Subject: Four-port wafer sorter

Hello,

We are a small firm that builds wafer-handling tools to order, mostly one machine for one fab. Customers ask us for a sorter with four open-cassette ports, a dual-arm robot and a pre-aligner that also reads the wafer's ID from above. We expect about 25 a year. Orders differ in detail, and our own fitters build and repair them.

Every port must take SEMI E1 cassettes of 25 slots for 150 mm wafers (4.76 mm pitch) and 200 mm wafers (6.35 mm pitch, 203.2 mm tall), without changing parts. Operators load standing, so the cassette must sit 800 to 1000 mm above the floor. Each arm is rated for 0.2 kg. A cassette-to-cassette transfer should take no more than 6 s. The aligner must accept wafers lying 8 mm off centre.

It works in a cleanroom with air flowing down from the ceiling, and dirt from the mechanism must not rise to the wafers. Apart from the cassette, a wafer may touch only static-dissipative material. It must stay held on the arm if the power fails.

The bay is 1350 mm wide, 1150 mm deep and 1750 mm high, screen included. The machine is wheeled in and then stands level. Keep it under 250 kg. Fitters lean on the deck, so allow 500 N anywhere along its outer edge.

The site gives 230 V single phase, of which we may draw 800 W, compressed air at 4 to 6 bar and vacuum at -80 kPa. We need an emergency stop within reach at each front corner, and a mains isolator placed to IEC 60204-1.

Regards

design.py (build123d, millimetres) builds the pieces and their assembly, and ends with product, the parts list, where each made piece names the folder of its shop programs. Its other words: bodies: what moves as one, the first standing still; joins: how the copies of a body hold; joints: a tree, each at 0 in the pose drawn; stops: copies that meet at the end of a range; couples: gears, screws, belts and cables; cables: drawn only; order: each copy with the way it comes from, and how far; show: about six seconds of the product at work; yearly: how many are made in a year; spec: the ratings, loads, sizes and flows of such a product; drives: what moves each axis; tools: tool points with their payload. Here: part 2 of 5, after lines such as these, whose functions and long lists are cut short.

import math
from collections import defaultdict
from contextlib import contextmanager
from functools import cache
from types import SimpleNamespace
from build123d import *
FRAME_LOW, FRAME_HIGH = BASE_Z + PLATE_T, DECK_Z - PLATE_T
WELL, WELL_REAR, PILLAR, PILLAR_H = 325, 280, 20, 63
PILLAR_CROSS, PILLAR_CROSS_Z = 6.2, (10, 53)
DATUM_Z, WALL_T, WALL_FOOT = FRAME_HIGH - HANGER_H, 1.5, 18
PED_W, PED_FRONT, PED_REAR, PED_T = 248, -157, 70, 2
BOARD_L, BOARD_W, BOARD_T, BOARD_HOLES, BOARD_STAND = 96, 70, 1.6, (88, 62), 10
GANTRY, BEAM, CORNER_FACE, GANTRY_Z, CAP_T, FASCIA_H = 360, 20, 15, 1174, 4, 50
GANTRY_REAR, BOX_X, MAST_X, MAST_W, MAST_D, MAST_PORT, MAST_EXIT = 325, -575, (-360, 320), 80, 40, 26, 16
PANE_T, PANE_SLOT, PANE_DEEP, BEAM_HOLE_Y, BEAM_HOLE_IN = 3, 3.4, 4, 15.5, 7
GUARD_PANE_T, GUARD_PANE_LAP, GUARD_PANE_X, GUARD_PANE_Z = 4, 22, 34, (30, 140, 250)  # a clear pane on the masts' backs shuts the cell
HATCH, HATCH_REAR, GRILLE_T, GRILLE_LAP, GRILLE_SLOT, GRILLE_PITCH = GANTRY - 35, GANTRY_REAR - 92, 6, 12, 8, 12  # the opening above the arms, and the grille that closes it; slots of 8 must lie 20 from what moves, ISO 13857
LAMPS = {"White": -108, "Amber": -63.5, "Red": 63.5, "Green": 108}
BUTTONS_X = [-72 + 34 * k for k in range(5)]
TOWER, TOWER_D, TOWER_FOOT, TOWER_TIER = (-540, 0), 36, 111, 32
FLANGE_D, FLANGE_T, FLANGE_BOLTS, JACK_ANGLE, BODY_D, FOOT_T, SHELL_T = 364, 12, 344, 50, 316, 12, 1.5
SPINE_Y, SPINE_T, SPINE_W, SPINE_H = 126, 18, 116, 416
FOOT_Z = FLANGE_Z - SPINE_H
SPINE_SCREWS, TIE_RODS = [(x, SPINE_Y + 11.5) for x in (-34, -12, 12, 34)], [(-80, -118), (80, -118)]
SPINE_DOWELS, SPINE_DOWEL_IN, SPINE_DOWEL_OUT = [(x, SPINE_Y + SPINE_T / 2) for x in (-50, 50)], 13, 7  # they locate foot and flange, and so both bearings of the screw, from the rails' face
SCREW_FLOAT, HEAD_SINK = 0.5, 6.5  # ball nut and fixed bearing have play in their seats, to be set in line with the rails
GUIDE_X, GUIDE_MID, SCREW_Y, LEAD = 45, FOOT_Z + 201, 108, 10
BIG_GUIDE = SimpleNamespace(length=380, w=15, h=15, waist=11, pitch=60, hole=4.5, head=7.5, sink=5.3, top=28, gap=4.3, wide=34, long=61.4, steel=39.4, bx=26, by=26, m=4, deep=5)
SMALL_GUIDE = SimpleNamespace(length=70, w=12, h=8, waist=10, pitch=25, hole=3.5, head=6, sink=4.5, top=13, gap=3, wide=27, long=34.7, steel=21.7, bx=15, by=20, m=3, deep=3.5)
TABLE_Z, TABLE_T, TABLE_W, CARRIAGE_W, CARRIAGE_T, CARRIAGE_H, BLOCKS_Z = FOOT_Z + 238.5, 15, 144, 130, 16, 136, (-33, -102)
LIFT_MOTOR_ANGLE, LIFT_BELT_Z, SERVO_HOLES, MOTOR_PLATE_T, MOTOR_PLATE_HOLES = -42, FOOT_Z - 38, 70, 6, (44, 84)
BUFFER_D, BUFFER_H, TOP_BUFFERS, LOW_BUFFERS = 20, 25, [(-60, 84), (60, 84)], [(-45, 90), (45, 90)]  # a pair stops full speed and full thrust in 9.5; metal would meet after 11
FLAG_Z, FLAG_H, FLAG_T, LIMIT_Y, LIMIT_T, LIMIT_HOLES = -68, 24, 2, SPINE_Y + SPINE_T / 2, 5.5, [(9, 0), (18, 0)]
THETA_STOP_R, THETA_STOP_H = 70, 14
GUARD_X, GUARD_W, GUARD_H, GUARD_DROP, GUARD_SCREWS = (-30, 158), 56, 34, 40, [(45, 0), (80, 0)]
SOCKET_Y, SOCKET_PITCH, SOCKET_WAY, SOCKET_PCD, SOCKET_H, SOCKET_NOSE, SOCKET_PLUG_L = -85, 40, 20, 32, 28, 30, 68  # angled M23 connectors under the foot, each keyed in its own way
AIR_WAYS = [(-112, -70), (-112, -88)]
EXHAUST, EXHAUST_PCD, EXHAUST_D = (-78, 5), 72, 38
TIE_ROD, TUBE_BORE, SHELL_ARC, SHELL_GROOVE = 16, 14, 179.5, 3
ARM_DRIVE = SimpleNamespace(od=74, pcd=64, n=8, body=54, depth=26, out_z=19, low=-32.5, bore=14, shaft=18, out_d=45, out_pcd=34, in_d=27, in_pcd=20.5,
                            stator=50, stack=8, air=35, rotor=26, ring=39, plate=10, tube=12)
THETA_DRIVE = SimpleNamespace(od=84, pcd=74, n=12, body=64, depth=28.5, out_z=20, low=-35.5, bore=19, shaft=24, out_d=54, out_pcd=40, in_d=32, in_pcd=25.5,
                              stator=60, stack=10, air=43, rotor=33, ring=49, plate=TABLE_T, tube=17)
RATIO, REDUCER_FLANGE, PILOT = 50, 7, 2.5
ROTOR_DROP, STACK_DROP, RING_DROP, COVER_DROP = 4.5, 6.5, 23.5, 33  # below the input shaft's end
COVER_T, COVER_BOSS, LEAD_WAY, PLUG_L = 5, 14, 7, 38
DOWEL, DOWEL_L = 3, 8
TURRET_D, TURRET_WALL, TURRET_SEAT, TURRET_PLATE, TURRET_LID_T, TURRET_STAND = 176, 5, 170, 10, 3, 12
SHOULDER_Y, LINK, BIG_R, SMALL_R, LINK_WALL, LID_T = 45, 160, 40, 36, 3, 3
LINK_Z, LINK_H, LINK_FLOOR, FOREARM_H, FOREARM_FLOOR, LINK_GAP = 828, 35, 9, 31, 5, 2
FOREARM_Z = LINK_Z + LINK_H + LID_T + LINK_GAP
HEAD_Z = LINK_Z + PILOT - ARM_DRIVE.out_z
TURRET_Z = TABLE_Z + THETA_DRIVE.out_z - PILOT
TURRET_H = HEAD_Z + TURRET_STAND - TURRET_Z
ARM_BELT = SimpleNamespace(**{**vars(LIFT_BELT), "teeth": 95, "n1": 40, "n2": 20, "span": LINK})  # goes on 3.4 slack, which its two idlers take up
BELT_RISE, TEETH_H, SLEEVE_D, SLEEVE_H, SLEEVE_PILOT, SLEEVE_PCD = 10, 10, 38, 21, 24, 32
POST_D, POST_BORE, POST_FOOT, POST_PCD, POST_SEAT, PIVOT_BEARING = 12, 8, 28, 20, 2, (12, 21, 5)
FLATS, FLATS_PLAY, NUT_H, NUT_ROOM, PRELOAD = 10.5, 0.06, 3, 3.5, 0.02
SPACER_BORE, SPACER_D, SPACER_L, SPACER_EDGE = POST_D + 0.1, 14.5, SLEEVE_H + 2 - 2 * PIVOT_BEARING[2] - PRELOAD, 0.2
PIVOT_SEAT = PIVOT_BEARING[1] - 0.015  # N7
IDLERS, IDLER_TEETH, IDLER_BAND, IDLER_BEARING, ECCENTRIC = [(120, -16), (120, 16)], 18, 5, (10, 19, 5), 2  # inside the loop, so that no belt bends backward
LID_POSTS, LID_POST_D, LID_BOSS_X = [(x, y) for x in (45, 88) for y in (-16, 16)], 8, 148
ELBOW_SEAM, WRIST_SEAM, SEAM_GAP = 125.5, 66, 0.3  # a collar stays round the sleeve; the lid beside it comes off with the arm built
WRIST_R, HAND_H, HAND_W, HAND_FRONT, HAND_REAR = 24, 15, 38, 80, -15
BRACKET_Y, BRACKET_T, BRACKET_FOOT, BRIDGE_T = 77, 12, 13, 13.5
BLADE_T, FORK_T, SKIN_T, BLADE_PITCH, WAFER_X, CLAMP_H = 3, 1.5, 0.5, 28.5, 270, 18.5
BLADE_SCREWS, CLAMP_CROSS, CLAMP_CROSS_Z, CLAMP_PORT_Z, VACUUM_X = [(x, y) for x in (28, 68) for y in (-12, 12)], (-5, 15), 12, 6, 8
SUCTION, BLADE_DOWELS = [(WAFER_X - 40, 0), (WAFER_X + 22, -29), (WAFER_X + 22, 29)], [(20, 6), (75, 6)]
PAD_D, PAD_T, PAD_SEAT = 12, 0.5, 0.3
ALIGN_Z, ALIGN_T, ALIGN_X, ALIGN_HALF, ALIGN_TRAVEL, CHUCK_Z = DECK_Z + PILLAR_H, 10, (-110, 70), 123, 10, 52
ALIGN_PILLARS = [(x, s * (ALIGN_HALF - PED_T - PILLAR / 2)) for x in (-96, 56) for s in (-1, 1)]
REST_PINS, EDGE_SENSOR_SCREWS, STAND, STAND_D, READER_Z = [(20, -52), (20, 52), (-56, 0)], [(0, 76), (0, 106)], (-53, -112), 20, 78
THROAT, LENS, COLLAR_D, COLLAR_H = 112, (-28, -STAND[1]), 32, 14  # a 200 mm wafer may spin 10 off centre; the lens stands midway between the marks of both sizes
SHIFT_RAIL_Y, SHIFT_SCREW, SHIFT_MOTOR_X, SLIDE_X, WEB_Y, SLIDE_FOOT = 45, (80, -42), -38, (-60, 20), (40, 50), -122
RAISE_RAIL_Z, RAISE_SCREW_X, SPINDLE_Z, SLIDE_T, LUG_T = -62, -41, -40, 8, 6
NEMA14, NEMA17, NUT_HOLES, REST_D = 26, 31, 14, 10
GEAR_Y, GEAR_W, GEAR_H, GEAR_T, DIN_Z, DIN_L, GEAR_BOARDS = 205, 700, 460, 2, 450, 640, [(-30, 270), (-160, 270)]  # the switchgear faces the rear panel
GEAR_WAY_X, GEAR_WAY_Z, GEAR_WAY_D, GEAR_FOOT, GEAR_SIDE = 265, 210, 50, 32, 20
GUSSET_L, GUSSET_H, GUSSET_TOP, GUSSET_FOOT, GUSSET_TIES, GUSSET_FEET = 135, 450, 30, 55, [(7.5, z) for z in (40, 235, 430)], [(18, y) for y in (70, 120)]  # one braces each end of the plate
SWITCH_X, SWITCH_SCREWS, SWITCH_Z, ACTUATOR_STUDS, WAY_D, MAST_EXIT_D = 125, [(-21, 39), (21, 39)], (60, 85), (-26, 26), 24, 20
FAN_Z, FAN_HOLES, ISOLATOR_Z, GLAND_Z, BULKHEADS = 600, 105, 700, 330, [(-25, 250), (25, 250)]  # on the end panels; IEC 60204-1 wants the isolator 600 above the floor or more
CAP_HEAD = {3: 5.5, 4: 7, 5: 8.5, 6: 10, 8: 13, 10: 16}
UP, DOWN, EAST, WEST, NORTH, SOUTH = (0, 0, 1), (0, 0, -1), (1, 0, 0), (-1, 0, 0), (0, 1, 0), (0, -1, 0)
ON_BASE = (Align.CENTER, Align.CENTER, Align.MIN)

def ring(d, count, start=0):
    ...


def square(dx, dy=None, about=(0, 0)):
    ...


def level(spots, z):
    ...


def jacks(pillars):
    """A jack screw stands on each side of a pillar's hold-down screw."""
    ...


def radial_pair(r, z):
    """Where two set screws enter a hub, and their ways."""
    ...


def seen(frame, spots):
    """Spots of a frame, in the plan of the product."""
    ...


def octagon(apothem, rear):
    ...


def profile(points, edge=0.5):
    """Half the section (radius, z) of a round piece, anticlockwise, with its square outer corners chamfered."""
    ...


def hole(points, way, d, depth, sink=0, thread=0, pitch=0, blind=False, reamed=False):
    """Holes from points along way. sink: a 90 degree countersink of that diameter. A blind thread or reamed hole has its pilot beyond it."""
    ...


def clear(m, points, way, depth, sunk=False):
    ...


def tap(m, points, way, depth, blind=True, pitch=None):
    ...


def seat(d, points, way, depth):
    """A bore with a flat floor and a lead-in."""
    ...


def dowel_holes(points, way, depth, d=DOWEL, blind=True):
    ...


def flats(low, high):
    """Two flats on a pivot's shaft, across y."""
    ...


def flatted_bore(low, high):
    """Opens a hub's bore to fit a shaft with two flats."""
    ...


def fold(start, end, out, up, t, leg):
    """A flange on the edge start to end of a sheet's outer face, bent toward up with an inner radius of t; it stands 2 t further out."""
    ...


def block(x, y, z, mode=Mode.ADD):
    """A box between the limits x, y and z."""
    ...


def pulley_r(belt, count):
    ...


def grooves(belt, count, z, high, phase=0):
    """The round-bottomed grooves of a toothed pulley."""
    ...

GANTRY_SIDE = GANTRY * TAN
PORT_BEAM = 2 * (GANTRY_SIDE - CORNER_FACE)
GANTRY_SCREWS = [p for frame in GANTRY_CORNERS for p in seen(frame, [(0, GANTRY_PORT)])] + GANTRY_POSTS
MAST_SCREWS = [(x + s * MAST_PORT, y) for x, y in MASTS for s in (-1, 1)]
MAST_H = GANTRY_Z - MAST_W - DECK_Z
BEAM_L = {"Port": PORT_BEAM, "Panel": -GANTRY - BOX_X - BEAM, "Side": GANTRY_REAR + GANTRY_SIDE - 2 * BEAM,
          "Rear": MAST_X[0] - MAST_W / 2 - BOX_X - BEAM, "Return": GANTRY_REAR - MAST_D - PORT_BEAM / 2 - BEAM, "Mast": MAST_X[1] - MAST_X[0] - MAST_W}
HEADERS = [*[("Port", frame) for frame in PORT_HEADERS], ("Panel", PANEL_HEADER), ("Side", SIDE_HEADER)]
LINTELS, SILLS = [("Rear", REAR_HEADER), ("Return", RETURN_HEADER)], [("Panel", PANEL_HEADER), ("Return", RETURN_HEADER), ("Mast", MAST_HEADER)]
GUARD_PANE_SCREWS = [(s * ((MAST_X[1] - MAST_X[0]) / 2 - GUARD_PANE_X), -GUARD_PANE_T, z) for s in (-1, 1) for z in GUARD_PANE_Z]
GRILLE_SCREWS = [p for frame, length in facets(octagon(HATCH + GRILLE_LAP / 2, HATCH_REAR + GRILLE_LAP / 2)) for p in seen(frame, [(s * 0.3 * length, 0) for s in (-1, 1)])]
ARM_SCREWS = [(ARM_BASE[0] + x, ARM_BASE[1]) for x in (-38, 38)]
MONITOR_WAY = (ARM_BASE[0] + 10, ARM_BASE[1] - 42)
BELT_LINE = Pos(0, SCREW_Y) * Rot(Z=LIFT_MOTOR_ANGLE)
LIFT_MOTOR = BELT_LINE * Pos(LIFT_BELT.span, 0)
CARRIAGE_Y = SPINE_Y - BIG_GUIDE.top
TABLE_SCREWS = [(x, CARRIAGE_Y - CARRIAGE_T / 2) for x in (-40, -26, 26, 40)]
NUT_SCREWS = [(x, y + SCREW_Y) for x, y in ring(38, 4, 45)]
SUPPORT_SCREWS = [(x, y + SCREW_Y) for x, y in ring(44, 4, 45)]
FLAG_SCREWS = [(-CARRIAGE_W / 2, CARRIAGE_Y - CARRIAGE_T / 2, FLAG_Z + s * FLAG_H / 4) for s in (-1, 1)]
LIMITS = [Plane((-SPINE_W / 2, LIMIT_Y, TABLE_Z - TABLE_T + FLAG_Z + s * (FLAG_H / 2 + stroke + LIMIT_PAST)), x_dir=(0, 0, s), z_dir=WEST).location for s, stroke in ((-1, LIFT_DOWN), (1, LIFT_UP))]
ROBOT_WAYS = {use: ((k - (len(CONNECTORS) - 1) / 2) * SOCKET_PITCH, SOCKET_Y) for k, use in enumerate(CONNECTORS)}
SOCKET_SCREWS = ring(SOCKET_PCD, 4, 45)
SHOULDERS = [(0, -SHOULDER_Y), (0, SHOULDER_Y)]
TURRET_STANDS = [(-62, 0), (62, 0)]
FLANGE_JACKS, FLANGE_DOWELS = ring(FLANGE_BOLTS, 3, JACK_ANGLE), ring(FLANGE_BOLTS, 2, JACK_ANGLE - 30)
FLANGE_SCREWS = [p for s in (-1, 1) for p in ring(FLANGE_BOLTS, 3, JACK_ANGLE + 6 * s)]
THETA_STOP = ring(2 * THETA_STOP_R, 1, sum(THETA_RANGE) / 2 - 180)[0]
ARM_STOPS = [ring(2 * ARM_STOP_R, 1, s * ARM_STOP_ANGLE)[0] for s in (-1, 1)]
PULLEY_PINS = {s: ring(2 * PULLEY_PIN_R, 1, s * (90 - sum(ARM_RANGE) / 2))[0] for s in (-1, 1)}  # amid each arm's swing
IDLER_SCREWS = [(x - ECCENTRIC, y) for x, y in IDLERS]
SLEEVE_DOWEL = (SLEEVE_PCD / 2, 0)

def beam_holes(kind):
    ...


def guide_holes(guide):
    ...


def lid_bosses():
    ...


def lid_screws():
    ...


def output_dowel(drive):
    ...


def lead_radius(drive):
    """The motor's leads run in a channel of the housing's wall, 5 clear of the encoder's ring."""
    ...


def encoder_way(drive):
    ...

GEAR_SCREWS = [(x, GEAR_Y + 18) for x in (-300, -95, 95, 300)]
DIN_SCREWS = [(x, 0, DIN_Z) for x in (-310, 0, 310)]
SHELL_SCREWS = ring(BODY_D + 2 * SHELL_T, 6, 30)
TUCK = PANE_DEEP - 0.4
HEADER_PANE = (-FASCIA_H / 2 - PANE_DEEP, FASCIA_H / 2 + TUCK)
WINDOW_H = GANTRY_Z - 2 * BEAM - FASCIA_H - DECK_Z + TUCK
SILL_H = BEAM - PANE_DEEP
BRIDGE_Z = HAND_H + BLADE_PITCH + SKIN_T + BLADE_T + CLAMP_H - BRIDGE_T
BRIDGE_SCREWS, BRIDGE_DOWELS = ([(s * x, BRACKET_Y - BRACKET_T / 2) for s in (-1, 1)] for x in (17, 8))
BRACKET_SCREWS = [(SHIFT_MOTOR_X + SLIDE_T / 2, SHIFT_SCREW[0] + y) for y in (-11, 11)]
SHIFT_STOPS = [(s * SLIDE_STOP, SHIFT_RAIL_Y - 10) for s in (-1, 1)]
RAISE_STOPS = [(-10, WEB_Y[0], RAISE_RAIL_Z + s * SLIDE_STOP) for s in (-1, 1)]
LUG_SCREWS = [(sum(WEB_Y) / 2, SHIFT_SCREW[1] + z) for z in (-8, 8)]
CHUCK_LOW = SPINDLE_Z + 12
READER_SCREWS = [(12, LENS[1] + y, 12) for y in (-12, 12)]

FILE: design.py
def make_gantry_cap():
    with BuildPart() as cap:
        with BuildSketch():
            Polygon((BOX_X, GANTRY_REAR), (BOX_X, -GANTRY_SIDE), *octagon(GANTRY, GANTRY_REAR)[1:], align=None)
            Polygon(*octagon(HATCH, HATCH_REAR), align=None, mode=Mode.SUBTRACT)
            fillet(vertices(), 2)
            with Locations(*MAST_SCREWS, TOWER):
                Circle(7.5, mode=Mode.SUBTRACT)
            with Locations(MONITOR_WAY):  # passes a USB-C plug
                Circle(MAST_EXIT_D / 2, mode=Mode.SUBTRACT)
        extrude(amount=CAP_T)
        clear(4, level(GANTRY_SCREWS, CAP_T), DOWN, CAP_T, sunk=True)
        clear(3, level([p for kind, frame in HEADERS + LINTELS for p in seen(frame, beam_holes(kind))], CAP_T), DOWN, CAP_T, sunk=True)
        clear(6, level(ARM_SCREWS, CAP_T), DOWN, CAP_T)
        clear(3, level(seen(Pos(*TOWER), ring(26, 3)), CAP_T), DOWN, CAP_T)
        tap(4, level(GRILLE_SCREWS, CAP_T), DOWN, CAP_T, blind=False)
    return cap.part


def make_gantry_grille():  # lets the downflow in, and keeps hands out
    with BuildPart() as grille:
        with BuildSketch():
            Polygon(*octagon(HATCH + GRILLE_LAP, HATCH_REAR + GRILLE_LAP), align=None)
            fillet(vertices(), 2)
            for k in range(27):
                x = (k + 0.5) * GRILLE_PITCH
                front = max(-HATCH, x + GRILLE_SLOT / 2 - HATCH * math.sqrt(2))
                run = (HATCH_REAR - front) / 5
                with Locations(*[(s * x, front + (n + 0.5) * run) for s in (-1, 1) for n in range(5)]):
                    SlotOverall(run - GRILLE_SLOT, GRILLE_SLOT, rotation=90, mode=Mode.SUBTRACT)
        extrude(amount=GRILLE_T)
        clear(4, level(GRILLE_SCREWS, GRILLE_T), DOWN, GRILLE_T)
    return grille.part


def pane(x, z, holes=(), d=0, t=PANE_T):
    """A flat panel between the limits x and z that stands in the slots of posts and beams."""
    with BuildPart() as sheet:
        block(x, (-t / 2, t / 2), z)
        if holes:
            hole([(at, -t / 2, 0) for at in holes], NORTH, d, t)
    return sheet.part


def make_fascia():
    return pane((-PORT_BEAM / 2 - TUCK, PORT_BEAM / 2 + TUCK), HEADER_PANE, LAMPS.values(), 22.3)


def make_control_panel():
    return pane((-BEAM_L["Panel"] / 2 - TUCK, BEAM_L["Panel"] / 2 - 0.4), HEADER_PANE, BUTTONS_X, 16.2)


def make_legend_plate():
    return pane((BUTTONS_X[2] - 18, BUTTONS_X[4] + 18), (-17, 20), BUTTONS_X[2:], 16.2, 1)


def make_side_fascia():
    return pane((-BEAM_L["Side"] / 2 - TUCK, BEAM_L["Side"] / 2 + TUCK), HEADER_PANE)


def make_front_window():
    return pane((-BEAM_L["Panel"] / 2 - TUCK, BEAM_L["Panel"] / 2 - 0.4), (SILL_H, WINDOW_H))


def make_side_window():
    return pane((-BEAM_L["Side"] / 2 - TUCK, BEAM_L["Side"] / 2 + TUCK), (0, WINDOW_H))


def make_rear_screen():
    return pane((0.4 - BEAM_L["Rear"] / 2, BEAM_L["Rear"] / 2 + TUCK), (0, WINDOW_H + BEAM + FASCIA_H))


def make_rear_window():  # lies on masts, sill and cross beam
    x = BEAM_L["Mast"] / 2 + GUARD_PANE_LAP
    with BuildPart() as window:
        with BuildSketch(Plane.XZ):
            with Locations((0, 2)):
                RectangleRounded(2 * x, MAST_H + BEAM - 2, 5, align=(Align.CENTER, Align.MIN))
        extrude(amount=GUARD_PANE_T)
        hole(GUARD_PANE_SCREWS, NORTH, 5.5, GUARD_PANE_T)  # with room to swell
    return window.part


def make_return_window():
    return pane((-BEAM_L["Return"] / 2 - TUCK, BEAM_L["Return"] / 2 - 0.4), (SILL_H, WINDOW_H + BEAM + FASCIA_H))


# ================================================================ Robot body and lift

def make_robot_flange():
    with BuildPart() as flange:
        with BuildSketch():
            Circle(FLANGE_D / 2)
            Circle(TURRET_D / 2 + 2, mode=Mode.SUBTRACT)  # the exhaust fan draws air down through the gap round the turret
        extrude(amount=FLANGE_T)
        with BuildSketch():  # takes the shells' top edges
            Circle((BODY_D + SHELL_T) / 2 + 2)
            Circle((BODY_D + SHELL_T) / 2 - 2, mode=Mode.SUBTRACT)
        extrude(amount=SHELL_GROOVE, mode=Mode.SUBTRACT)
        seat(26, [(0, SCREW_Y, 0)], UP, 10)  # floating bearing 6000, with room above it and the screw's end
        dowel_holes(level(SPINE_DOWELS, 0), UP, SPINE_DOWEL_OUT + 0.5, 6)
        hole(level(SPINE_SCREWS, FLANGE_T), DOWN, 13, HEAD_SINK)
        clear(6, level(SPINE_SCREWS, 0), UP, FLANGE_T - HEAD_SINK)
        hole(level(NUT_SCREWS, FLANGE_T), DOWN, 4.5, FLANGE_T)  # a key reaches the ball nut's screws
        clear(6, level(FLANGE_SCREWS + TIE_RODS, FLANGE_T), DOWN, FLANGE_T, sunk=True)
        tap(10, level(FLANGE_JACKS, FLANGE_T), DOWN, FLANGE_T, blind=False)
        dowel_holes(level(FLANGE_DOWELS, 0), UP, FLANGE_T, 6.05, blind=False)  # with play for levelling
    return flange.part


def make_robot_foot():
    with BuildPart() as foot:
        with BuildSketch():
            Circle(BODY_D / 2 - 0.3)
            with Locations(LIFT_MOTOR):
                RectangleRounded(68, 64, 5, mode=Mode.SUBTRACT)
                with Locations((0, -32)):  # the motor comes out downward, with its socket
                    RectangleRounded(28, 26, 4, mode=Mode.SUBTRACT)
            with Locations(*ROBOT_WAYS.values()):
                Circle(SOCKET_WAY / 2, mode=Mode.SUBTRACT)
            with Locations(EXHAUST):
                with PolarLocations(EXHAUST_PCD / 2, 4):
                    Circle(EXHAUST_D / 2, mode=Mode.SUBTRACT)
        extrude(amount=FOOT_T)
        seat(36 + SCREW_FLOAT, [(0, SCREW_Y, FOOT_T)], DOWN, FOOT_T)  # support unit FK12
        dowel_holes(level(SPINE_DOWELS, FOOT_T), DOWN, SPINE_DOWEL_OUT + 0.5, 6)
        clear(6, level(SPINE_SCREWS, 0), UP, FOOT_T)
        clear(6, level(TIE_RODS, 0), UP, FOOT_T, sunk=True)
        clear(3, level([p for at in ROBOT_WAYS.values() for p in seen(Pos(*at), SOCKET_SCREWS)], FOOT_T), DOWN, FOOT_T)
        clear(4, level(square(FAN_HOLES, about=EXHAUST), FOOT_T), DOWN, FOOT_T)
        tap(4, level(SUPPORT_SCREWS, FOOT_T), DOWN, FOOT_T, blind=False)
        tap(6, level(LOW_BUFFERS, FOOT_T), DOWN, FOOT_T, blind=False)
        tap(5, level(seen(LIFT_MOTOR, square(*MOTOR_PLATE_HOLES)) + AIR_WAYS, FOOT_T), DOWN, FOOT_T, blind=False)
        tap(3, level(seen(BELT_LINE, GUARD_SCREWS), FOOT_T), DOWN, FOOT_T, blind=False)
        for x, y in ring(BODY_D, 6, 30):
            tap(4, [(x, y, FOOT_T / 2)], (-x, -y, 0), 8)
    return foot.part


def make_spine():
    with BuildPart() as spine:
        block((-SPINE_W / 2, SPINE_W / 2), (0, SPINE_T), (0, SPINE_H))
        block((-26, 26), (0, 5), (0, SPINE_H), Mode.SUBTRACT)  # room for the ball nut
        block((GUIDE_X + BIG_GUIDE.w / 2, SPINE_W / 2), (-2, 0), (0, SPINE_H))  # reference edge of the first rail
        tap(4, [(s * GUIDE_X, 0, GUIDE_MID - FOOT_Z + z) for s in (-1, 1) for z in guide_holes(BIG_GUIDE)], NORTH, 9)
        for z, way in ((0, UP), (SPINE_H, DOWN)):
            tap(6, [(x, y - SPINE_Y, z) for x, y in SPINE_SCREWS], way, 17)
            dowel_holes([(x, y - SPINE_Y, z) for x, y in SPINE_DOWELS], way, SPINE_DOWEL_IN, 6)
        tap(3, [(Pos(0, -SPINE_Y, -FOOT_Z) * at * Pos(*p)).position for at in LIMITS for p in LIMIT_HOLES], EAST, 6)
    return spine.part


def make_tie_rod():
    with BuildPart() as rod:
        Cylinder(TIE_ROD / 2, SPINE_H, align=ON_BASE)
        tap(6, [(0, 0, 0)], UP, 16)
        tap(6, [(0, 0, SPINE_H)], DOWN, 16)
    return rod.part


def make_robot_shell():  # one half; it comes off with the robot in place
    with BuildPart() as shell:
        with BuildSketch(Plane.XZ):
            with Locations((BODY_D / 2, 0)):
                Rectangle(SHELL_T, SPINE_H + FOOT_T + SHELL_GROOVE - 1, align=Align.MIN)
        revolve(axis=Axis.Z, revolution_arc=SHELL_ARC)
        for x, y in SHELL_SCREWS[:3]:
            clear(4, [(x, y, FOOT_T / 2)], (-x, -y, 0), SHELL_T + 0.1)
    return shell.part


def make_motor_plate():
    with BuildPart() as plate:
        with BuildSketch():
            RectangleRounded(70, 100, 5)
            with Locations(*square(*MOTOR_PLATE_HOLES)):  # slots to tighten the belt
                SlotOverall(10.6, 5.6, mode=Mode.SUBTRACT)
        extrude(amount=MOTOR_PLATE_T)
        seat(50, [(0, 0, MOTOR_PLATE_T)], DOWN, MOTOR_PLATE_T)  # pilot of a 60 mm servo flange
        tap(4, level(ring(SERVO_HOLES, 4, 45), MOTOR_PLATE_T), DOWN, MOTOR_PLATE_T, blind=False)
    return plate.part


def make_belt_guard():  # z = 0 is the inside of its floor
    (x0, x1), y = GUARD_X, GUARD_W / 2
    with BuildPart() as guard:
        block(GUARD_X, (-y, y), (-WALL_T, 0))
        for s in (-1, 1):
            fold((x0 + 1, s * y, -WALL_T), (x1 - 1, s * y, -WALL_T), (0, s, 0), UP, WALL_T, GUARD_H)
        for x, out in ((x0, WEST), (x1, EAST)):
            fold((x, 1 - y, -WALL_T), (x, y - 1, -WALL_T), out, UP, WALL_T, GUARD_H)
        clear(3, level(GUARD_SCREWS, 0), DOWN, WALL_T)
    return guard.part


def block_screws():
    return [(s * GUIDE_X + x, CARRIAGE_Y - CARRIAGE_T, z + dz) for s in (-1, 1) for z in BLOCKS_Z for x, dz in square(BIG_GUIDE.by, BIG_GUIDE.bx)]


def make_carriage_plate():
    with BuildPart() as plate:
        with BuildSketch(Plane.XZ.offset(-CARRIAGE_Y)):
            Rectangle(CARRIAGE_W, CARRIAGE_H, align=(Align.CENTER, Align.MAX))
            RectangleRounded(34, 80, 8, mode=Mode.SUBTRACT)  # clears the ball nut
        extrude(amount=CARRIAGE_T)
        clear(4, block_screws(), NORTH, CARRIAGE_T)
        tap(5, level(TABLE_SCREWS, 0), DOWN, 12)
        tap(3, FLAG_SCREWS, EAST, 8)
    return plate.part


def make_limit_flag():  # in the frame of the carriage plate; it passes 1.5 over the limit switches
    x = -CARRIAGE_W / 2
    with BuildPart() as flag:
        block((x - FLAG_T, x), (CARRIAGE_Y - CARRIAGE_T, LIMIT_Y + 5), (FLAG_Z - FLAG_H / 2, FLAG_Z + FLAG_H / 2))
        fillet(edges().filter_by(Axis.X), 2)
        clear(3, FLAG_SCREWS, WEST, FLAG_T)
    return flag.part


def make_carriage_table():
    x = TABLE_W / 2
    with BuildPart() as table:
        with BuildSketch():
            Polygon((-30, -48), (30, -48), (x, 20), (x, CARRIAGE_Y + 4), (25, CARRIAGE_Y + 4), (25, SPINE_Y + 2), (-25, SPINE_Y + 2), (-25, CARRIAGE_Y + 4), (-x, CARRIAGE_Y + 4), (-x, 20), align=None)
            fillet(vertices(), 6)
        extrude(amount=-TABLE_T)
        seat(THETA_DRIVE.body, [(0, 0, 0)], DOWN, TABLE_T)
        seat(28 + SCREW_FLOAT, [(0, SCREW_Y, 0)], DOWN, TABLE_T)
        clear(3, level(ring(THETA_DRIVE.pcd, THETA_DRIVE.n), 0), DOWN, TABLE_T)
        clear(5, level(TABLE_SCREWS, 0), DOWN, TABLE_T)
        tap(5, level(NUT_SCREWS, 0), DOWN, TABLE_T, blind=False)
        tap(6, level(TOP_BUFFERS, 0), DOWN, TABLE_T, blind=False)
        hole([(*THETA_STOP, 0)], DOWN, 8, TABLE_T)
    return table.part


# ================================================================ Strain wave drives

def cover_screws(drive):
    return ring(drive.pcd - 2, 4, 45)


def reader_screws(drive):
    return [(drive.ring / 2 - 2, y) for y in (-6, 6)]


def motor_housing(drive):
    """Centred on the reducer's body; the stator is bonded in against a shoulder."""
    r, top, low, stator = drive.od / 2 - 1, -drive.plate, drive.low - COVER_DROP, drive.stator / 2 + 0.025
    with BuildPart() as housing:
        revolve(profile([(stator, low), (r, low), (r, top), (drive.body / 2, top), (drive.body / 2, -drive.depth - 1), (drive.stator / 2 - 1, -drive.depth - 1),
                         (drive.stator / 2 - 1, drive.low - STACK_DROP), (stator, drive.low - STACK_DROP)], 0.3), Axis.Z)
        tap(3, level(ring(drive.pcd, drive.n), top), DOWN, 9)
        tap(3, level(cover_screws(drive), low), UP, 7)
        hole([(lead_radius(drive), 0, low)], UP, LEAD_WAY, COVER_DROP - STACK_DROP - drive.stack, blind=True)  # its mouth is narrower than the leads' sleeve
    return housing.part


def rotor_hub(drive):
    bore, collar, seat_r = drive.bore / 2, drive.in_d / 2 + 2.5, drive.rotor / 2 - 0.015
    with BuildPart() as hub:
        revolve(profile([(bore, -RING_DROP), (seat_r, -RING_DROP), (seat_r, -ROTOR_DROP), (collar, -ROTOR_DROP), (collar, 3), (drive.in_d / 2, 3), (drive.in_d / 2, 0), (bore, 0)], 0.3), Axis.Z)
        hole(level(ring(drive.in_pcd, 6), -RING_DROP), UP, 3.2, RING_DROP)
    return hub.part


def motor_cover(drive):
    """Carries the encoder's reader and the drive's two sockets, and holds the fixed tube that runs up through the drive."""
    r, spigot, boss, keyed = drive.od / 2 - 1, drive.stator / 2, drive.tube / 2 + 5, drive is ARM_DRIVE
    mouth, bore = drive.tube / 2 + 0.5, 5 if keyed else drive.tube / 2 + 0.02
    with BuildPart() as cover:
        revolve(profile([(bore, -COVER_BOSS), (boss, -COVER_BOSS), (boss, -COVER_T), (r, -COVER_T), (r, 0), (spigot, 0), (spigot, 2), (mouth, 2), (bore, 2 + bore - mouth)]), Axis.Z)
        if keyed:
            flatted_bore(-COVER_BOSS, 2)
        clear(3, level(cover_screws(drive), -COVER_T), UP, COVER_T)
        clear(3, level(reader_screws(drive), -COVER_T), UP, COVER_T + 2)
        tap(12, [(lead_radius(drive), 0, -COVER_T)], UP, COVER_T + 2, blind=False, pitch=1)
        tap(8, [(*encoder_way(drive), -COVER_T)], UP, COVER_T + 2, blind=False, pitch=1)
        for at, way in radial_pair(boss, 4.5 - COVER_BOSS):
            tap(4, [at], way, boss - bore + 0.5, blind=False)
    return cover.part


def make_arm_motor_housing():
    return motor_housing(ARM_DRIVE)


def make_theta_motor_housing():
    return motor_housing(THETA_DRIVE)


def make_arm_rotor_hub():
    return rotor_hub(ARM_DRIVE)


def make_theta_rotor_hub():
    return rotor_hub(THETA_DRIVE)


def make_arm_motor_cover():
    return motor_cover(ARM_DRIVE)


def make_theta_motor_cover():
    return motor_cover(THETA_DRIVE)


def tube_low(drive):
    return drive.low - COVER_DROP - COVER_BOSS


def fixed_tube(drive, bore, top):
    r, low = drive.tube / 2 + 0.002 * (drive is ARM_DRIVE), tube_low(drive)  # k5 for the shoulder's bearing
    with BuildPart() as tube:
        revolve(profile([(bore / 2, low), (r, low), (r, top), (bore / 2, top)], 0.3), Axis.Z)
        if drive is ARM_DRIVE:
            flats(low, low + COVER_BOSS + 2.5)
            flats(top - BELT_RISE - TEETH_H, top)
    return tube.part


def make_shoulder_shaft():
    return fixed_tube(ARM_DRIVE, POST_BORE, LINK_Z + LINK_FLOOR + BELT_RISE + TEETH_H - HEAD_Z)


def make_cable_tube():
    return fixed_tube(THETA_DRIVE, TUBE_BORE, TURRET_Z + TURRET_PLATE - TABLE_Z)


# ================================================================ Turret

def turret_screws():
    """Radial screws into floor and head, from the turret's underside."""
    return level(ring(TURRET_D, 4), TURRET_PLATE / 2) + level(ring(TURRET_D, 4, 45), HEAD_Z - TURRET_Z - TURRET_PLATE / 2)


def make_turret_tube():
    r, bore, seat_r, step = TURRET_D / 2, TURRET_D / 2 - TURRET_WALL, TURRET_SEAT / 2, TURRET_H - TURRET_STAND - TURRET_PLATE
    with BuildPart() as tube:
        revolve(profile([(seat_r, 0), (r, 0), (r, TURRET_H), (seat_r, TURRET_H), (seat_r, step), (bore, step), (bore, TURRET_PLATE), (seat_r, TURRET_PLATE)], 0.3), Axis.Z)
        for x, y, z in turret_screws():
            clear(3, [(x, y, z)], (-x, -y, 0), TURRET_WALL, sunk=True)
    return tube.part


def turret_disc(start):
    revolve(profile([(0, 0), (TURRET_SEAT / 2 - 0.07, 0), (TURRET_SEAT / 2 - 0.07, TURRET_PLATE), (0, TURRET_PLATE)], 0.3), Axis.Z)
    for x, y in ring(TURRET_SEAT, 4, start):
        tap(3, [(x, y, TURRET_PLATE / 2)], (-x, -y, 0), 8)

def make_turret_floor():
    with BuildPart() as floor:
        turret_disc(0)
        seat(THETA_DRIVE.out_d, [(0, 0, 0)], UP, PILOT)
        seat(50, [(0, 0, TURRET_PLATE)], DOWN, TURRET_PLATE - LINK_FLOOR)
        seat(THETA_DRIVE.shaft + 2, [(0, 0, LINK_FLOOR)], DOWN, LINK_FLOOR)
        clear(3, level(ring(THETA_DRIVE.out_pcd, THETA_DRIVE.n), LINK_FLOOR), DOWN, LINK_FLOOR)
        dowel_holes(level(output_dowel(THETA_DRIVE), PILOT), UP, LINK_FLOOR - PILOT, blind=False)
        hole([(THETA_STOP_R, 0, 0)], UP, 8, TURRET_PLATE)
        hole(level(ring(2 * THETA_STOP_R - 10, 4, 45), 0), UP, 10, TURRET_PLATE)  # the exhaust draws on turret and arms
    return floor.part


def make_turret_head():
    with BuildPart() as head:
        turret_disc(45)
        seat(ARM_DRIVE.body, level(SHOULDERS, TURRET_PLATE), DOWN, TURRET_PLATE)
        clear(3, level([p for at in SHOULDERS for p in seen(Pos(*at), ring(ARM_DRIVE.pcd, ARM_DRIVE.n))], TURRET_PLATE), DOWN, TURRET_PLATE)
        tap(3, level(TURRET_STANDS, TURRET_PLATE), DOWN, TURRET_PLATE, blind=False)
    return head.part


def make_turret_lid():
    with BuildPart() as lid:
        with BuildSketch():
            Circle(TURRET_D / 2)
            with Locations(*SHOULDERS):
                Circle(ARM_DRIVE.body / 2 + 1, mode=Mode.SUBTRACT)
        extrude(amount=TURRET_LID_T)
        clear(3, level(TURRET_STANDS, TURRET_LID_T), DOWN, TURRET_LID_T, sunk=True)
    return lid.part


# ================================================================ Arms; a link has its large end at the origin and the elbow on +x

def stadium(r1, r2, span, z=0):
    """The outline round two circles."""
    lean = math.asin((r1 - r2) / span)
    a, b = (r1 * math.sin(lean), r1 * math.cos(lean), z), (span + r2 * math.sin(lean), r2 * math.cos(lean), z)
    under = lambda p: (p[0], -p[1], z)
    return Face(Wire([Edge.make_line(under(a), under(b)), Edge.make_three_point_arc(under(b), (span + r2, 0, z), b), Edge.make_line(b, a), Edge.make_three_point_arc(a, (-r1, 0, z), under(a))]))


def link_case(height, floor, post_x, post_turn):
    """A hollow link with posts and bosses for its lid and collar, the seat of a pivot post, and the threads that clamp the idlers."""
    extrude(stadium(BIG_R, SMALL_R, LINK), amount=height, dir=UP)
    with BuildSketch(Plane.XY.offset(floor)) as pocket:
        add(stadium(BIG_R - LINK_WALL, SMALL_R - LINK_WALL, LINK))
        with Locations(*lid_bosses()):
            Circle(3.5, mode=Mode.SUBTRACT)
        fillet([v for v in vertices() if any(math.dist((v.X, v.Y), p) < 4 for p in lid_bosses())], 5.5)
        with Locations(*LID_POSTS):
            Circle(LID_POST_D / 2, mode=Mode.SUBTRACT)
    extrude(pocket.sketch, amount=height, mode=Mode.SUBTRACT)
    tap(3, level(lid_screws(), height), DOWN, 8)
    seat(POST_FOOT, [(post_x, 0, floor)], DOWN, POST_SEAT)
    clear(3, level(seen(Pos(post_x, 0) * Rot(Z=post_turn), ring(POST_PCD, 3, 60)), 0), UP, floor, sunk=True)
    tap(3, level(IDLER_SCREWS, 0), UP, floor, blind=False)


def make_upper_arm():
    with BuildPart() as link:
        link_case(LINK_H, LINK_FLOOR, LINK, 180)
        seat(ARM_DRIVE.out_d, [(0, 0, 0)], UP, PILOT)
        seat(PIVOT_BEARING[1] + 0.03, [(0, 0, LINK_FLOOR)], DOWN, PIVOT_BEARING[2])  # G7, for retaining compound
        hole([(0, 0, LINK_FLOOR)], DOWN, ARM_DRIVE.shaft + 1, LINK_FLOOR)
        clear(3, level(ring(ARM_DRIVE.out_pcd, ARM_DRIVE.n), LINK_FLOOR), DOWN, LINK_FLOOR)
        dowel_holes(level(output_dowel(ARM_DRIVE), PILOT), UP, LINK_FLOOR - PILOT, blind=False)
        hole(level(ARM_STOPS, 0), UP, 5, LINK_FLOOR)
    return link.part


def make_forearm():
    with BuildPart() as link:
        link_case(FOREARM_H, FOREARM_FLOOR, 0, 0)
        seat(SLEEVE_PILOT, [(LINK, 0, 0)], UP, FOREARM_FLOOR)
        clear(3, level(seen(Pos(LINK, 0), ring(SLEEVE_PCD, 4, 45)), 0), UP, FOREARM_FLOOR)
        dowel_holes(level(seen(Pos(LINK, 0), [SLEEVE_DOWEL]), 0), UP, FOREARM_FLOOR, blind=False)
    return link.part


def link_top(seam, side, sleeve_x=None):
    """The part of a link's top that lies on the -x (-1) or the +x (1) side of its seam."""
    with BuildPart() as top:
        extrude(stadium(BIG_R, SMALL_R, LINK), amount=LID_T, dir=UP)
        block((seam + side * SEAM_GAP / 2, seam - side * 2 * LINK), (-LINK, LINK), (0, LID_T), Mode.SUBTRACT)
        if sleeve_x is not None:
            hole([(sleeve_x, 0, LID_T)], DOWN, SLEEVE_D + 1.5, LID_T)
        clear(3, level([(x, y) for x, y in lid_screws() if side * (x - seam) > 0], LID_T), DOWN, LID_T, sunk=True)
    return top.part


def make_upper_arm_lid():
    return link_top(ELBOW_SEAM, -1)


def make_elbow_collar():
    return link_top(ELBOW_SEAM, 1, LINK)


def make_forearm_lid():
    return link_top(WRIST_SEAM, 1)


def make_wrist_collar():
    return link_top(WRIST_SEAM, -1, 0)


def pivot_post(top, flat=0):
    """z = 0 is the link's floor; the vacuum tube enters by the slot in its foot. The bearings slide on, and a nut M12 x 1 on its end clamps them."""
    bore, r, foot = POST_BORE / 2, POST_D / 2 - 0.005, POST_FOOT / 2 - 0.015
    with BuildPart() as post:
        revolve(profile([(bore, -POST_SEAT), (foot, -POST_SEAT), (foot, 7), (7.25, 7), (7.25, BELT_RISE), (r, BELT_RISE), (r, top), (bore, top)], 0.3), Axis.Z)
        block((0, POST_FOOT), (-3.5, 3.5), (-POST_SEAT, 5.5), Mode.SUBTRACT)
        if flat:
            flats(top - flat, top)
        tap(3, level(ring(POST_PCD, 3, 60), -POST_SEAT), UP, 7 + POST_SEAT, blind=False)
    return post.part


def make_elbow_post():
    return pivot_post(FOREARM_Z + FOREARM_FLOOR + BELT_RISE + TEETH_H - LINK_Z - LINK_FLOOR, FOREARM_FLOOR + BELT_RISE + TEETH_H - 1.5)


def make_wrist_post():
    return pivot_post(BELT_RISE + SLEEVE_H + 2 + NUT_ROOM)


def make_pivot_spacer():  # its ends are ground to suit one sleeve with its bearings: shorter by the preload, within 0.005, than the gap between the inner rings with their play taken up
    return make_bush(SPACER_BORE, SPACER_D, 0, SPACER_L, SPACER_EDGE)


def sleeve(count, phase):
    """A pulley that turns on two bearings and carries the next link."""
    teeth, hub, pilot, bearing, wide = pulley_r(ARM_BELT, count), SLEEVE_D / 2, SLEEVE_PILOT / 2 - 0.015, PIVOT_SEAT / 2, PIVOT_BEARING[2]
    flange = [(teeth + 1.8, TEETH_H), (teeth + 1.8, TEETH_H + 1.5), (hub, TEETH_H + 1.5)] if teeth > hub else [(hub, TEETH_H)]
    top = SLEEVE_H + 2
    with BuildPart() as pulley:
        revolve(profile([(bearing, 0), (teeth, 0), (teeth, TEETH_H), *flange, (hub, SLEEVE_H), (pilot, SLEEVE_H), (pilot, top), (bearing, top),
                         (bearing, top - wide), (bearing - 1, top - wide), (bearing - 1, wide), (bearing, wide)], 0.3), Axis.Z)
        grooves(ARM_BELT, count, 0, TEETH_H, phase)
        tap(3, level(ring(SLEEVE_PCD, 4, 45), SLEEVE_H), DOWN, 7)
        dowel_holes([(*SLEEVE_DOWEL, SLEEVE_H)], DOWN, DOWEL_L / 2)
    return pulley.part


def make_elbow_sleeve():
    return sleeve(ARM_BELT.n2, 0)


def make_wrist_sleeve():
    return sleeve(ARM_BELT.n1, 0.5)


def fixed_pulley(count, phase, hub, nose, top):
    """z = 0 is the lower end of its teeth; its nose bears on a bearing's inner ring. top: its section from the rim to the bore."""
    teeth = pulley_r(ARM_BELT, count)
    revolve(profile([(5, 1.3 - nose), (6.3, -nose), (7.25, -nose), (7.25, 1 - nose), (hub, 1 - nose), (hub, -1.5), (teeth + 1.8, -1.5), (teeth + 1.8, 0), (teeth, 0), (teeth, TEETH_H), *top], 0.3), Axis.Z)
    grooves(ARM_BELT, count, 0, TEETH_H, phase)
    flatted_bore(-nose, TEETH_H)


def make_shoulder_pulley():
    hub = 12
    with BuildPart() as pulley:
        fixed_pulley(ARM_BELT.n1, 0.5, hub, BELT_RISE, [(5, TEETH_H)])
        for at, way in radial_pair(hub, -5):
            tap(4, [at], way, hub - FLATS / 2 + 0.5, blind=False)
        hole(level(PULLEY_PINS.values(), TEETH_H), DOWN, 5, TEETH_H + 1.5)  # for the stop pin of either arm
    return pulley.part


def make_elbow_pulley():  # the post's nut lies in its top
    with BuildPart() as pulley:
        fixed_pulley(ARM_BELT.n2, 0, 11, FOREARM_FLOOR + BELT_RISE - 2, [(10.5, TEETH_H), (10.5, TEETH_H - NUT_ROOM), (5, TEETH_H - NUT_ROOM)])
    return pulley.part


def make_idler_pin():
    """An eccentric. A belt's two, turned alike, set its tension; turned against each other, they square the next link."""
    r, top = IDLER_BEARING[0] / 2 + 0.002, BELT_RISE + 2 * IDLER_BEARING[2]
    with BuildPart() as pin:
        revolve(profile([(0, 0), (6.25, 0), (6.25, BELT_RISE), (r, BELT_RISE), (r, top), (0, top)], 0.3), Axis.Z)
        hole([(-ECCENTRIC, 0, top)], DOWN, 3.2, top)
        hole([(2.8, 0, top)], DOWN, 2, 4, blind=True)  # for a pin spanner
    return pin.part


def make_idler_pulley():
    """z = 0 is the lower end of its grooves; two bearings are pressed in from below, against its lip."""
    teeth, bearing, high = pulley_r(ARM_BELT, IDLER_TEETH), (IDLER_BEARING[1] - 0.015) / 2, 2 * IDLER_BEARING[2]
    with BuildPart() as pulley:
        revolve(profile([(bearing + 0.3, -IDLER_BAND), (teeth, -IDLER_BAND), (teeth, high + 1), (bearing - 1, high + 1), (bearing - 1, high), (bearing, high), (bearing, 0), (bearing + 0.3, -0.5)], 0.3), Axis.Z)
        grooves(ARM_BELT, IDLER_TEETH, 0, high + 1, 0)
    return pulley.part


def wrist_seat(top):
    seat(SLEEVE_PCD + 8, [(0, 0, top)], DOWN, top - FOREARM_FLOOR)
    seat(SLEEVE_PILOT, [(0, 0, 0)], UP, FOREARM_FLOOR)
    clear(3, level(ring(SLEEVE_PCD, 4, 45), 0), UP, FOREARM_FLOOR)
    dowel_holes([(*SLEEVE_DOWEL, 0)], UP, FOREARM_FLOOR, blind=False)


def make_lower_hand():
    near, far = SHOULDER_Y - HAND_W / 2, SHOULDER_Y + HAND_W / 2
    with BuildPart() as hand:
        with BuildSketch():
            Polygon((-WRIST_R, 0), (WRIST_R, 0), (WRIST_R, near), (HAND_FRONT, near), (HAND_FRONT, far), (-WRIST_R, far), align=None)
            fillet([v for v in vertices() if v.Y > 0], 8)
            Circle(WRIST_R)
        extrude(amount=HAND_H)
        wrist_seat(HAND_H)
        tap(3, [(x, SHOULDER_Y + y, HAND_H) for x, y in BLADE_SCREWS], DOWN, 9)
        dowel_holes([(x, SHOULDER_Y + y, HAND_H) for x, y in BLADE_DOWELS], DOWN, DOWEL_L - BLADE_T)
    return hand.part


def make_wrist_bracket():  # its upright clears a 200 mm wafer on the lower blade
    with BuildPart() as bracket:
        with BuildSketch():
            Rectangle(2 * WRIST_R, BRACKET_Y, align=(Align.CENTER, Align.MIN))
            fillet(vertices().group_by(Axis.Y)[-1], 3)
            Circle(WRIST_R)
        extrude(amount=BRIDGE_Z)
        block((-WRIST_R, WRIST_R), (-WRIST_R, BRACKET_Y - BRACKET_T), (BRACKET_FOOT, BRIDGE_Z), Mode.SUBTRACT)
        block((-WRIST_R, 0), (-5.5, 5.5), (7, BRACKET_FOOT), Mode.SUBTRACT)  # way of the vacuum tube
        wrist_seat(BRACKET_FOOT)
        tap(4, level(BRIDGE_SCREWS, BRIDGE_Z), DOWN, 10)
        dowel_holes(level(BRIDGE_DOWELS, BRIDGE_Z), DOWN, DOWEL_L / 2)
    return bracket.part


def clamp_body():
    """Presses a blade flat, and brings it the vacuum; z = 0 lies on the blade."""
    with BuildSketch() as outline:
        Polygon((HAND_REAR, -HAND_W / 2), (HAND_FRONT, -HAND_W / 2), (HAND_FRONT, HAND_W / 2), (HAND_REAR, HAND_W / 2), align=None)
        fillet(vertices(), 5)
    extrude(outline.sketch, amount=CLAMP_H)
    with BuildSketch() as pocket:  # lightening pocket
        with Locations((48, 0)):
            RectangleRounded(30, 30, 6)
    extrude(pocket.sketch, amount=CLAMP_H - 3, mode=Mode.SUBTRACT)
    with BuildSketch() as groove:  # seat of the O-ring
        with Locations((VACUUM_X, 0)):
            Circle(3.5)
    extrude(groove.sketch, amount=1.2, mode=Mode.SUBTRACT)
    clear(3, level(BLADE_SCREWS, CLAMP_H), DOWN, CLAMP_H, sunk=True)
    tap(5, [(HAND_REAR, 0, CLAMP_PORT_Z)], EAST, 6)
    hole([(HAND_REAR, 0, CLAMP_PORT_Z)], EAST, 2.5, VACUUM_X - HAND_REAR + 2, blind=True)
    hole([(VACUUM_X, 0, 0)], UP, 2.5, CLAMP_PORT_Z, blind=True)


def make_wrist_bridge():
    """In one with the upper blade's clamp, so that milled faces set that blade level."""
    wrist, low = Pos(0, SHOULDER_Y), CLAMP_H - BRIDGE_T
    near, far = HAND_W / 2, SHOULDER_Y + BRACKET_Y
    with BuildPart() as bridge:
        with BuildSketch(Plane.XY.offset(low)):
            Polygon((HAND_REAR, 0), (WRIST_R + 10, 0), (WRIST_R + 10, near), (WRIST_R, near), (WRIST_R, far), (-WRIST_R, far), (-WRIST_R, 2 * near), (HAND_REAR, near), align=None)
            fillet([v for v in vertices() if 0 < v.Y < far and v.X < WRIST_R + 1], 6)
            fillet(vertices().group_by(Axis.Y)[-1], 3)
        extrude(amount=BRIDGE_T)
        clamp_body()
        clear(4, level(seen(wrist, BRIDGE_SCREWS), CLAMP_H), DOWN, BRIDGE_T, sunk=True)
        dowel_holes(level(seen(wrist, BRIDGE_DOWELS), low), UP, DOWEL_L / 2 + 1)
        dowel_holes(level(BLADE_DOWELS, 0), UP, DOWEL_L - BLADE_T)
    return bridge.part


def blade_outline():
    half = [(-2, -HAND_W / 2), (165, -HAND_W / 2), (215, -36), (WAFER_X + 35, -36), (WAFER_X + 35, -22), (WAFER_X - 26, -22)]
    with BuildSketch() as outline:
        Polygon(*half, *[(x, -y) for x, y in half[::-1]], align=None)
        for x, r in ((165, 60), (215, 60), (WAFER_X + 35, 6), (WAFER_X - 26, 18)):
            fillet([v for v in vertices() if abs(v.X - x) < 0.01], r)
    return outline.sketch


def vacuum_grooves():
    """Centre lines from the inlet to the three suction ports."""
    return [[(VACUUM_X, 0), SUCTION[0]], *[[SUCTION[0], (WAFER_X - 32, y), (x, y)] for x, y in SUCTION[1:]]]


def make_blade():
    with BuildPart() as blade:
        extrude(blade_outline(), amount=BLADE_T, dir=UP)
        block((160, 2 * WAFER_X), (-50, 50), (FORK_T, BLADE_T), Mode.SUBTRACT)  # the fork passes between wafers
        with BuildSketch():
            for line in vacuum_grooves():
                for a, b in zip(line, line[1:]):
                    SlotCenterPoint(((a[0] + b[0]) / 2, (a[1] + b[1]) / 2), b, 3)
        extrude(amount=0.5, mode=Mode.SUBTRACT)
        with BuildSketch(Plane.XY.offset(FORK_T)):
            with Locations(*SUCTION):
                Circle(PAD_D / 2 + 0.05)
        extrude(amount=-PAD_SEAT, mode=Mode.SUBTRACT)
        hole(level(SUCTION, FORK_T), DOWN, 2, FORK_T)
        hole([(VACUUM_X, 0, BLADE_T)], DOWN, 2, BLADE_T)
        clear(3, level(BLADE_SCREWS, BLADE_T), DOWN, BLADE_T)
        dowel_holes(level(BLADE_DOWELS, BLADE_T), DOWN, BLADE_T, blind=False)
    return blade.part


def make_blade_skin():  # closes the grooves
    with BuildPart() as skin:
        extrude(blade_outline(), amount=SKIN_T, dir=UP)
        clear(3, level(BLADE_SCREWS + BLADE_DOWELS, SKIN_T), DOWN, SKIN_T)
    return skin.part


def make_blade_clamp():
    with BuildPart() as clamp:
        clamp_body()
        clear(4, [(x, -HAND_W / 2, CLAMP_CROSS_Z) for x in CLAMP_CROSS], NORTH, HAND_W)  # for the mapping sensor
    return clamp.part


def make_blade_keeper():  # under the upper blade
    with BuildPart() as keeper:
        with BuildSketch():
            with Locations((HAND_FRONT / 2, 0)):
                RectangleRounded(HAND_FRONT, HAND_W, 5)
        extrude(amount=3)
        tap(3, level(BLADE_SCREWS, 3), DOWN, 3, blind=False)
    return keeper.part


# ================================================================ Aligner

def case_screws():
    return [(x + math.copysign(PILLAR_CROSS, x), -ALIGN_HALF, z) for x in (-76, 76) for z in PILLAR_CROSS_Z]


def make_aligner_case():  # one half; its origin lies on the deck amid the top plate
    x = (ALIGN_X[1] - ALIGN_X[0]) / 2 - 2 * PED_T
    with BuildPart() as case:
        block((-x, x), (-ALIGN_HALF, PED_T - ALIGN_HALF), (0.5, PILLAR_H - 0.5))
        for s in (-1, 1):
            fold((s * x, -ALIGN_HALF, 0.5), (s * x, -ALIGN_HALF, PILLAR_H - 0.5), (s, 0, 0), NORTH, PED_T, ALIGN_HALF - 0.5)
        clear(3, case_screws(), NORTH, PED_T)
    return case.part


def make_aligner_top():
    with BuildPart() as top:
        with BuildSketch():
            with Locations((sum(ALIGN_X) / 2, 0)):
                RectangleRounded(ALIGN_X[1] - ALIGN_X[0], 2 * ALIGN_HALF, 4)
            SlotCenterToCenter(2 * ALIGN_TRAVEL, 19, mode=Mode.SUBTRACT)
        extrude(amount=ALIGN_T)
        clear(5, level(ALIGN_PILLARS, ALIGN_T), DOWN, ALIGN_T, sunk=True)
        clear(3, level(BRACKET_SCREWS, ALIGN_T), DOWN, ALIGN_T, sunk=True)
        clear(3, level(REST_PINS + EDGE_SENSOR_SCREWS, 0), UP, ALIGN_T, sunk=True)
        tap(4, level(jacks(ALIGN_PILLARS), 0), UP, ALIGN_T, blind=False)
        tap(6, [(*STAND, 0)], UP, ALIGN_T, blind=False)
        tap(3, [(x, SHIFT_RAIL_Y, 0) for x in guide_holes(SMALL_GUIDE)], UP, 6)
        hole(level(SHIFT_STOPS, 0), UP, 4, ALIGN_T)
    return top.part


def make_shift_slide():
    top, pad = -SMALL_GUIDE.top, SMALL_GUIDE.wide / 2
    with BuildPart() as slide:
        block(SLIDE_X, (SHIFT_RAIL_Y - pad, SHIFT_RAIL_Y + pad), (top - 7, top))
        block(SLIDE_X, WEB_Y, (SLIDE_FOOT, top))
        block((SLIDE_X[0], RAISE_SCREW_X + 19), (-18, WEB_Y[1]), (SLIDE_FOOT, SLIDE_FOOT + SLIDE_T))
        clear(3, level(square(SMALL_GUIDE.bx, SMALL_GUIDE.by, (0, SHIFT_RAIL_Y)), top), DOWN, 7)
        tap(3, [(0, WEB_Y[0], RAISE_RAIL_Z + z) for z in guide_holes(SMALL_GUIDE)], NORTH, WEB_Y[1] - WEB_Y[0], blind=False)
        hole(RAISE_STOPS, NORTH, 4, WEB_Y[1] - WEB_Y[0])
        hole([(RAISE_SCREW_X, 0, SLIDE_FOOT)], UP, 22.2, SLIDE_T)
        clear(3, level(square(NEMA14, about=(RAISE_SCREW_X, 0)), SLIDE_FOOT), UP, SLIDE_T)
        tap(3, [(SLIDE_X[1], y, z) for y, z in LUG_SCREWS], WEST, 6)
    return slide.part


def make_shift_lug():
    y, z = SHIFT_SCREW
    with BuildPart() as lug:
        with BuildSketch(Plane.YZ):
            with Locations(((WEB_Y[0] + y + 12) / 2, z)):
                RectangleRounded(y + 12 - WEB_Y[0], 26, 3)
        extrude(amount=LUG_T)
        clear(3, [(LUG_T, *p) for p in LUG_SCREWS], WEST, LUG_T)
        hole([(LUG_T, y, z)], WEST, 8.2, LUG_T)
        tap(3, [(LUG_T, y + dy, z + dz) for dy, dz in ring(NUT_HOLES, 2)], WEST, LUG_T, blind=False)
    return lug.part


def make_shift_motor_bracket():
    y, z = SHIFT_SCREW
    with BuildPart() as bracket:
        block((0, SLIDE_T), (y - 18, y + 18), (z - 18, 0))
        hole([(SLIDE_T, y, z)], WEST, 22.2, SLIDE_T)
        clear(3, [(SLIDE_T, *p) for p in square(NEMA14, about=SHIFT_SCREW)], WEST, SLIDE_T)
        tap(3, [(x - SHIFT_MOTOR_X, at, 0) for x, at in BRACKET_SCREWS], DOWN, 8)
    return bracket.part


def raise_screws():
    return [(x, WEB_Y[0] - SMALL_GUIDE.top - 5, z) for x, z in square(SMALL_GUIDE.by, SMALL_GUIDE.bx, (0, RAISE_RAIL_Z))]


def make_spindle_slide():
    back = WEB_Y[0] - SMALL_GUIDE.top
    with BuildPart() as slide:
        block((RAISE_SCREW_X - 12, 21), (-21, back), (SPINDLE_Z, SPINDLE_Z + SLIDE_T))
        block((-15, 15), (back - 5, back), (RAISE_RAIL_Z - 14, SPINDLE_Z))
        hole([(0, 0, SPINDLE_Z + SLIDE_T)], DOWN, 22.2, SLIDE_T)
        clear(3, level(square(NEMA17), SPINDLE_Z + SLIDE_T), DOWN, SLIDE_T)
        hole([(RAISE_SCREW_X, 0, SPINDLE_Z + SLIDE_T)], DOWN, 8.2, SLIDE_T)
        tap(3, level(seen(Pos(RAISE_SCREW_X, 0), ring(NUT_HOLES, 2)), SPINDLE_Z + SLIDE_T), DOWN, SLIDE_T, blind=False)
        clear(3, raise_screws(), NORTH, 5, sunk=True)
    return slide.part


def make_chuck():  # z = 0 is the top of its two pads, on which the wafer lies
    low, face = CHUCK_LOW - CHUCK_Z, -PAD_T
    with BuildPart() as chuck:
        revolve(profile([(4, low), (8, low), (8, -6), (16, -6), (16, face), (3.25, face), (3.25, low + 14), (4, low + 14)], 0.2), Axis.Z)
        with BuildSketch(Plane.XY.offset(face)):  # leads the vacuum under the inner pad
            SlotOverall(23, 3)
        extrude(amount=-0.5, mode=Mode.SUBTRACT)
        tap(4, [(0, -8, low + 6)], NORTH, 5, blind=False)
    return chuck.part


def make_rest_pin():
    high = CHUCK_Z - ALIGN_T - 2
    with BuildPart() as pin:
        revolve(profile([(0, 0), (REST_D / 2, 0), (REST_D / 2, high - 4), (2, high), (0, high)]), Axis.Z)
        tap(3, [(0, 0, 0)], UP, 8)
    return pin.part


def make_reader_stand():  # unscrews from its stud, so that the aligner comes out under the gantry
    with BuildPart() as stand:
        revolve(profile([(0, 0), (STAND_D / 2, 0), (STAND_D / 2, 145), (6, 145), (6, 190), (0, 190)]), Axis.Z)
        tap(6, [(0, 0, 0)], UP, 14)
    return stand.part


def make_reader_arm():
    with BuildPart() as arm:
        with BuildSketch():
            Circle(16)
            Rectangle(24, LENS[1] + 22, align=(Align.CENTER, Align.MIN))
            fillet([v for v in vertices() if 0 < v.Y < 20], 8)
        extrude(amount=24)
        seat(STAND_D + 0.05, [(0, 0, 24)], DOWN, 24)
        clear(4, READER_SCREWS, WEST, 24)
        tap(4, [(0, -16, 12)], NORTH, 16, blind=False)
    return arm.part


def make_electrical_plate():
    x, bend = GEAR_W / 2 - 2 * GEAR_T, 2 * GEAR_T
    with BuildPart() as plate:
        block((-x, x), (0, GEAR_T), (bend, GEAR_H - bend))
        for z, out in ((bend, DOWN), (GEAR_H - bend, UP)):  # its foot, and a like fold that stiffens its top
            fold((10 - x, GEAR_T, z), (x - 10, GEAR_T, z), out, SOUTH, GEAR_T, GEAR_FOOT)
        for s in (-1, 1):
            fold((s * x, 0, 12), (s * x, 0, GEAR_H - 12), (s, 0, 0), NORTH, GEAR_T, GEAR_SIDE)
            clear(4, [(s * GEAR_W / 2, GEAR_SIDE - y, z) for y, z in GUSSET_TIES], (-s, 0, 0), GEAR_T)
        clear(5, [(-at, GEAR_Y - y, 0) for at, y in GEAR_SCREWS], UP, GEAR_T)
        clear(4, [(at, 0, z - FRAME_LOW) for at, _, z in DIN_SCREWS], NORTH, GEAR_T)
        clear(3, [(-at, 0, z - FRAME_LOW) for board in GEAR_BOARDS for at, z in square(*BOARD_HOLES, board)], NORTH, GEAR_T)
        hole([(s * GEAR_WAY_X, 0, GEAR_WAY_Z - FRAME_LOW) for s in (-1, 1)], NORTH, GEAR_WAY_D, GEAR_T)
    return plate.part


def make_plate_gusset():  # its upright edge lies on a side flange of the electrical plate
    bend = 2 * GEAR_T
    with BuildSketch() as window:
        Polygon((25, 40), (105, 40), (25, 365), align=None)
        fillet(vertices(), 8)
    with BuildPart() as gusset:
        with BuildSketch(Plane.YZ):
            Polygon((0, bend), (GUSSET_L, bend), (GUSSET_L, 25), (GUSSET_TOP, GUSSET_H), (0, GUSSET_H), align=None)
            fillet(vertices().group_by(Axis.Y)[-1], 5)
            add(window.sketch, mode=Mode.SUBTRACT)
        extrude(amount=GEAR_T)
        fold((0, GUSSET_FOOT, bend), (0, GUSSET_L, bend), DOWN, EAST, GEAR_T, GEAR_FOOT)
        clear(4, [(0, y, z) for y, z in GUSSET_TIES], EAST, GEAR_T)
        clear(5, level(GUSSET_FEET, 0), UP, GEAR_T)
    return gusset.part


# ================================================================ Standard parts

def socket(z, across, deep):
    with BuildSketch(Plane.XY.offset(z)) as key:
        RegularPolygon(across / 2, 6, major_radius=False)
    extrude(key.sketch, amount=-deep, mode=Mode.SUBTRACT)


def make_screw(kind, m, length):
    shank = [(0, -length), (0.4 * m, -length), (m / 2, 0.12 * m - length)]
    head, top, key = {"Cap": ([(m / 2, 0), (CAP_HEAD[m] / 2, 0), (CAP_HEAD[m] / 2, 0.9 * m), (0.45 * CAP_HEAD[m], m)], m, 0.8 * m),
                      "Button": ([(m / 2, 0), (0.95 * m, 0), (0.95 * m, 0.08 * m), (0.85 * m, 0.23 * m), (0.42 * m, 0.55 * m)], 0.55 * m, 0.62 * m),
                      "Countersunk": ([(m / 2, -0.62 * m), (1.12 * m, 0)], 0, 0.62 * m), "Set": ([(m / 2, 0)], 0, 0.5 * m)}[kind]
    with BuildPart() as screw:
        revolve(profile([*shank, *head, (0, top)], 0), Axis.Z)
        socket(top, key, 0.4 * m)
    return screw.part
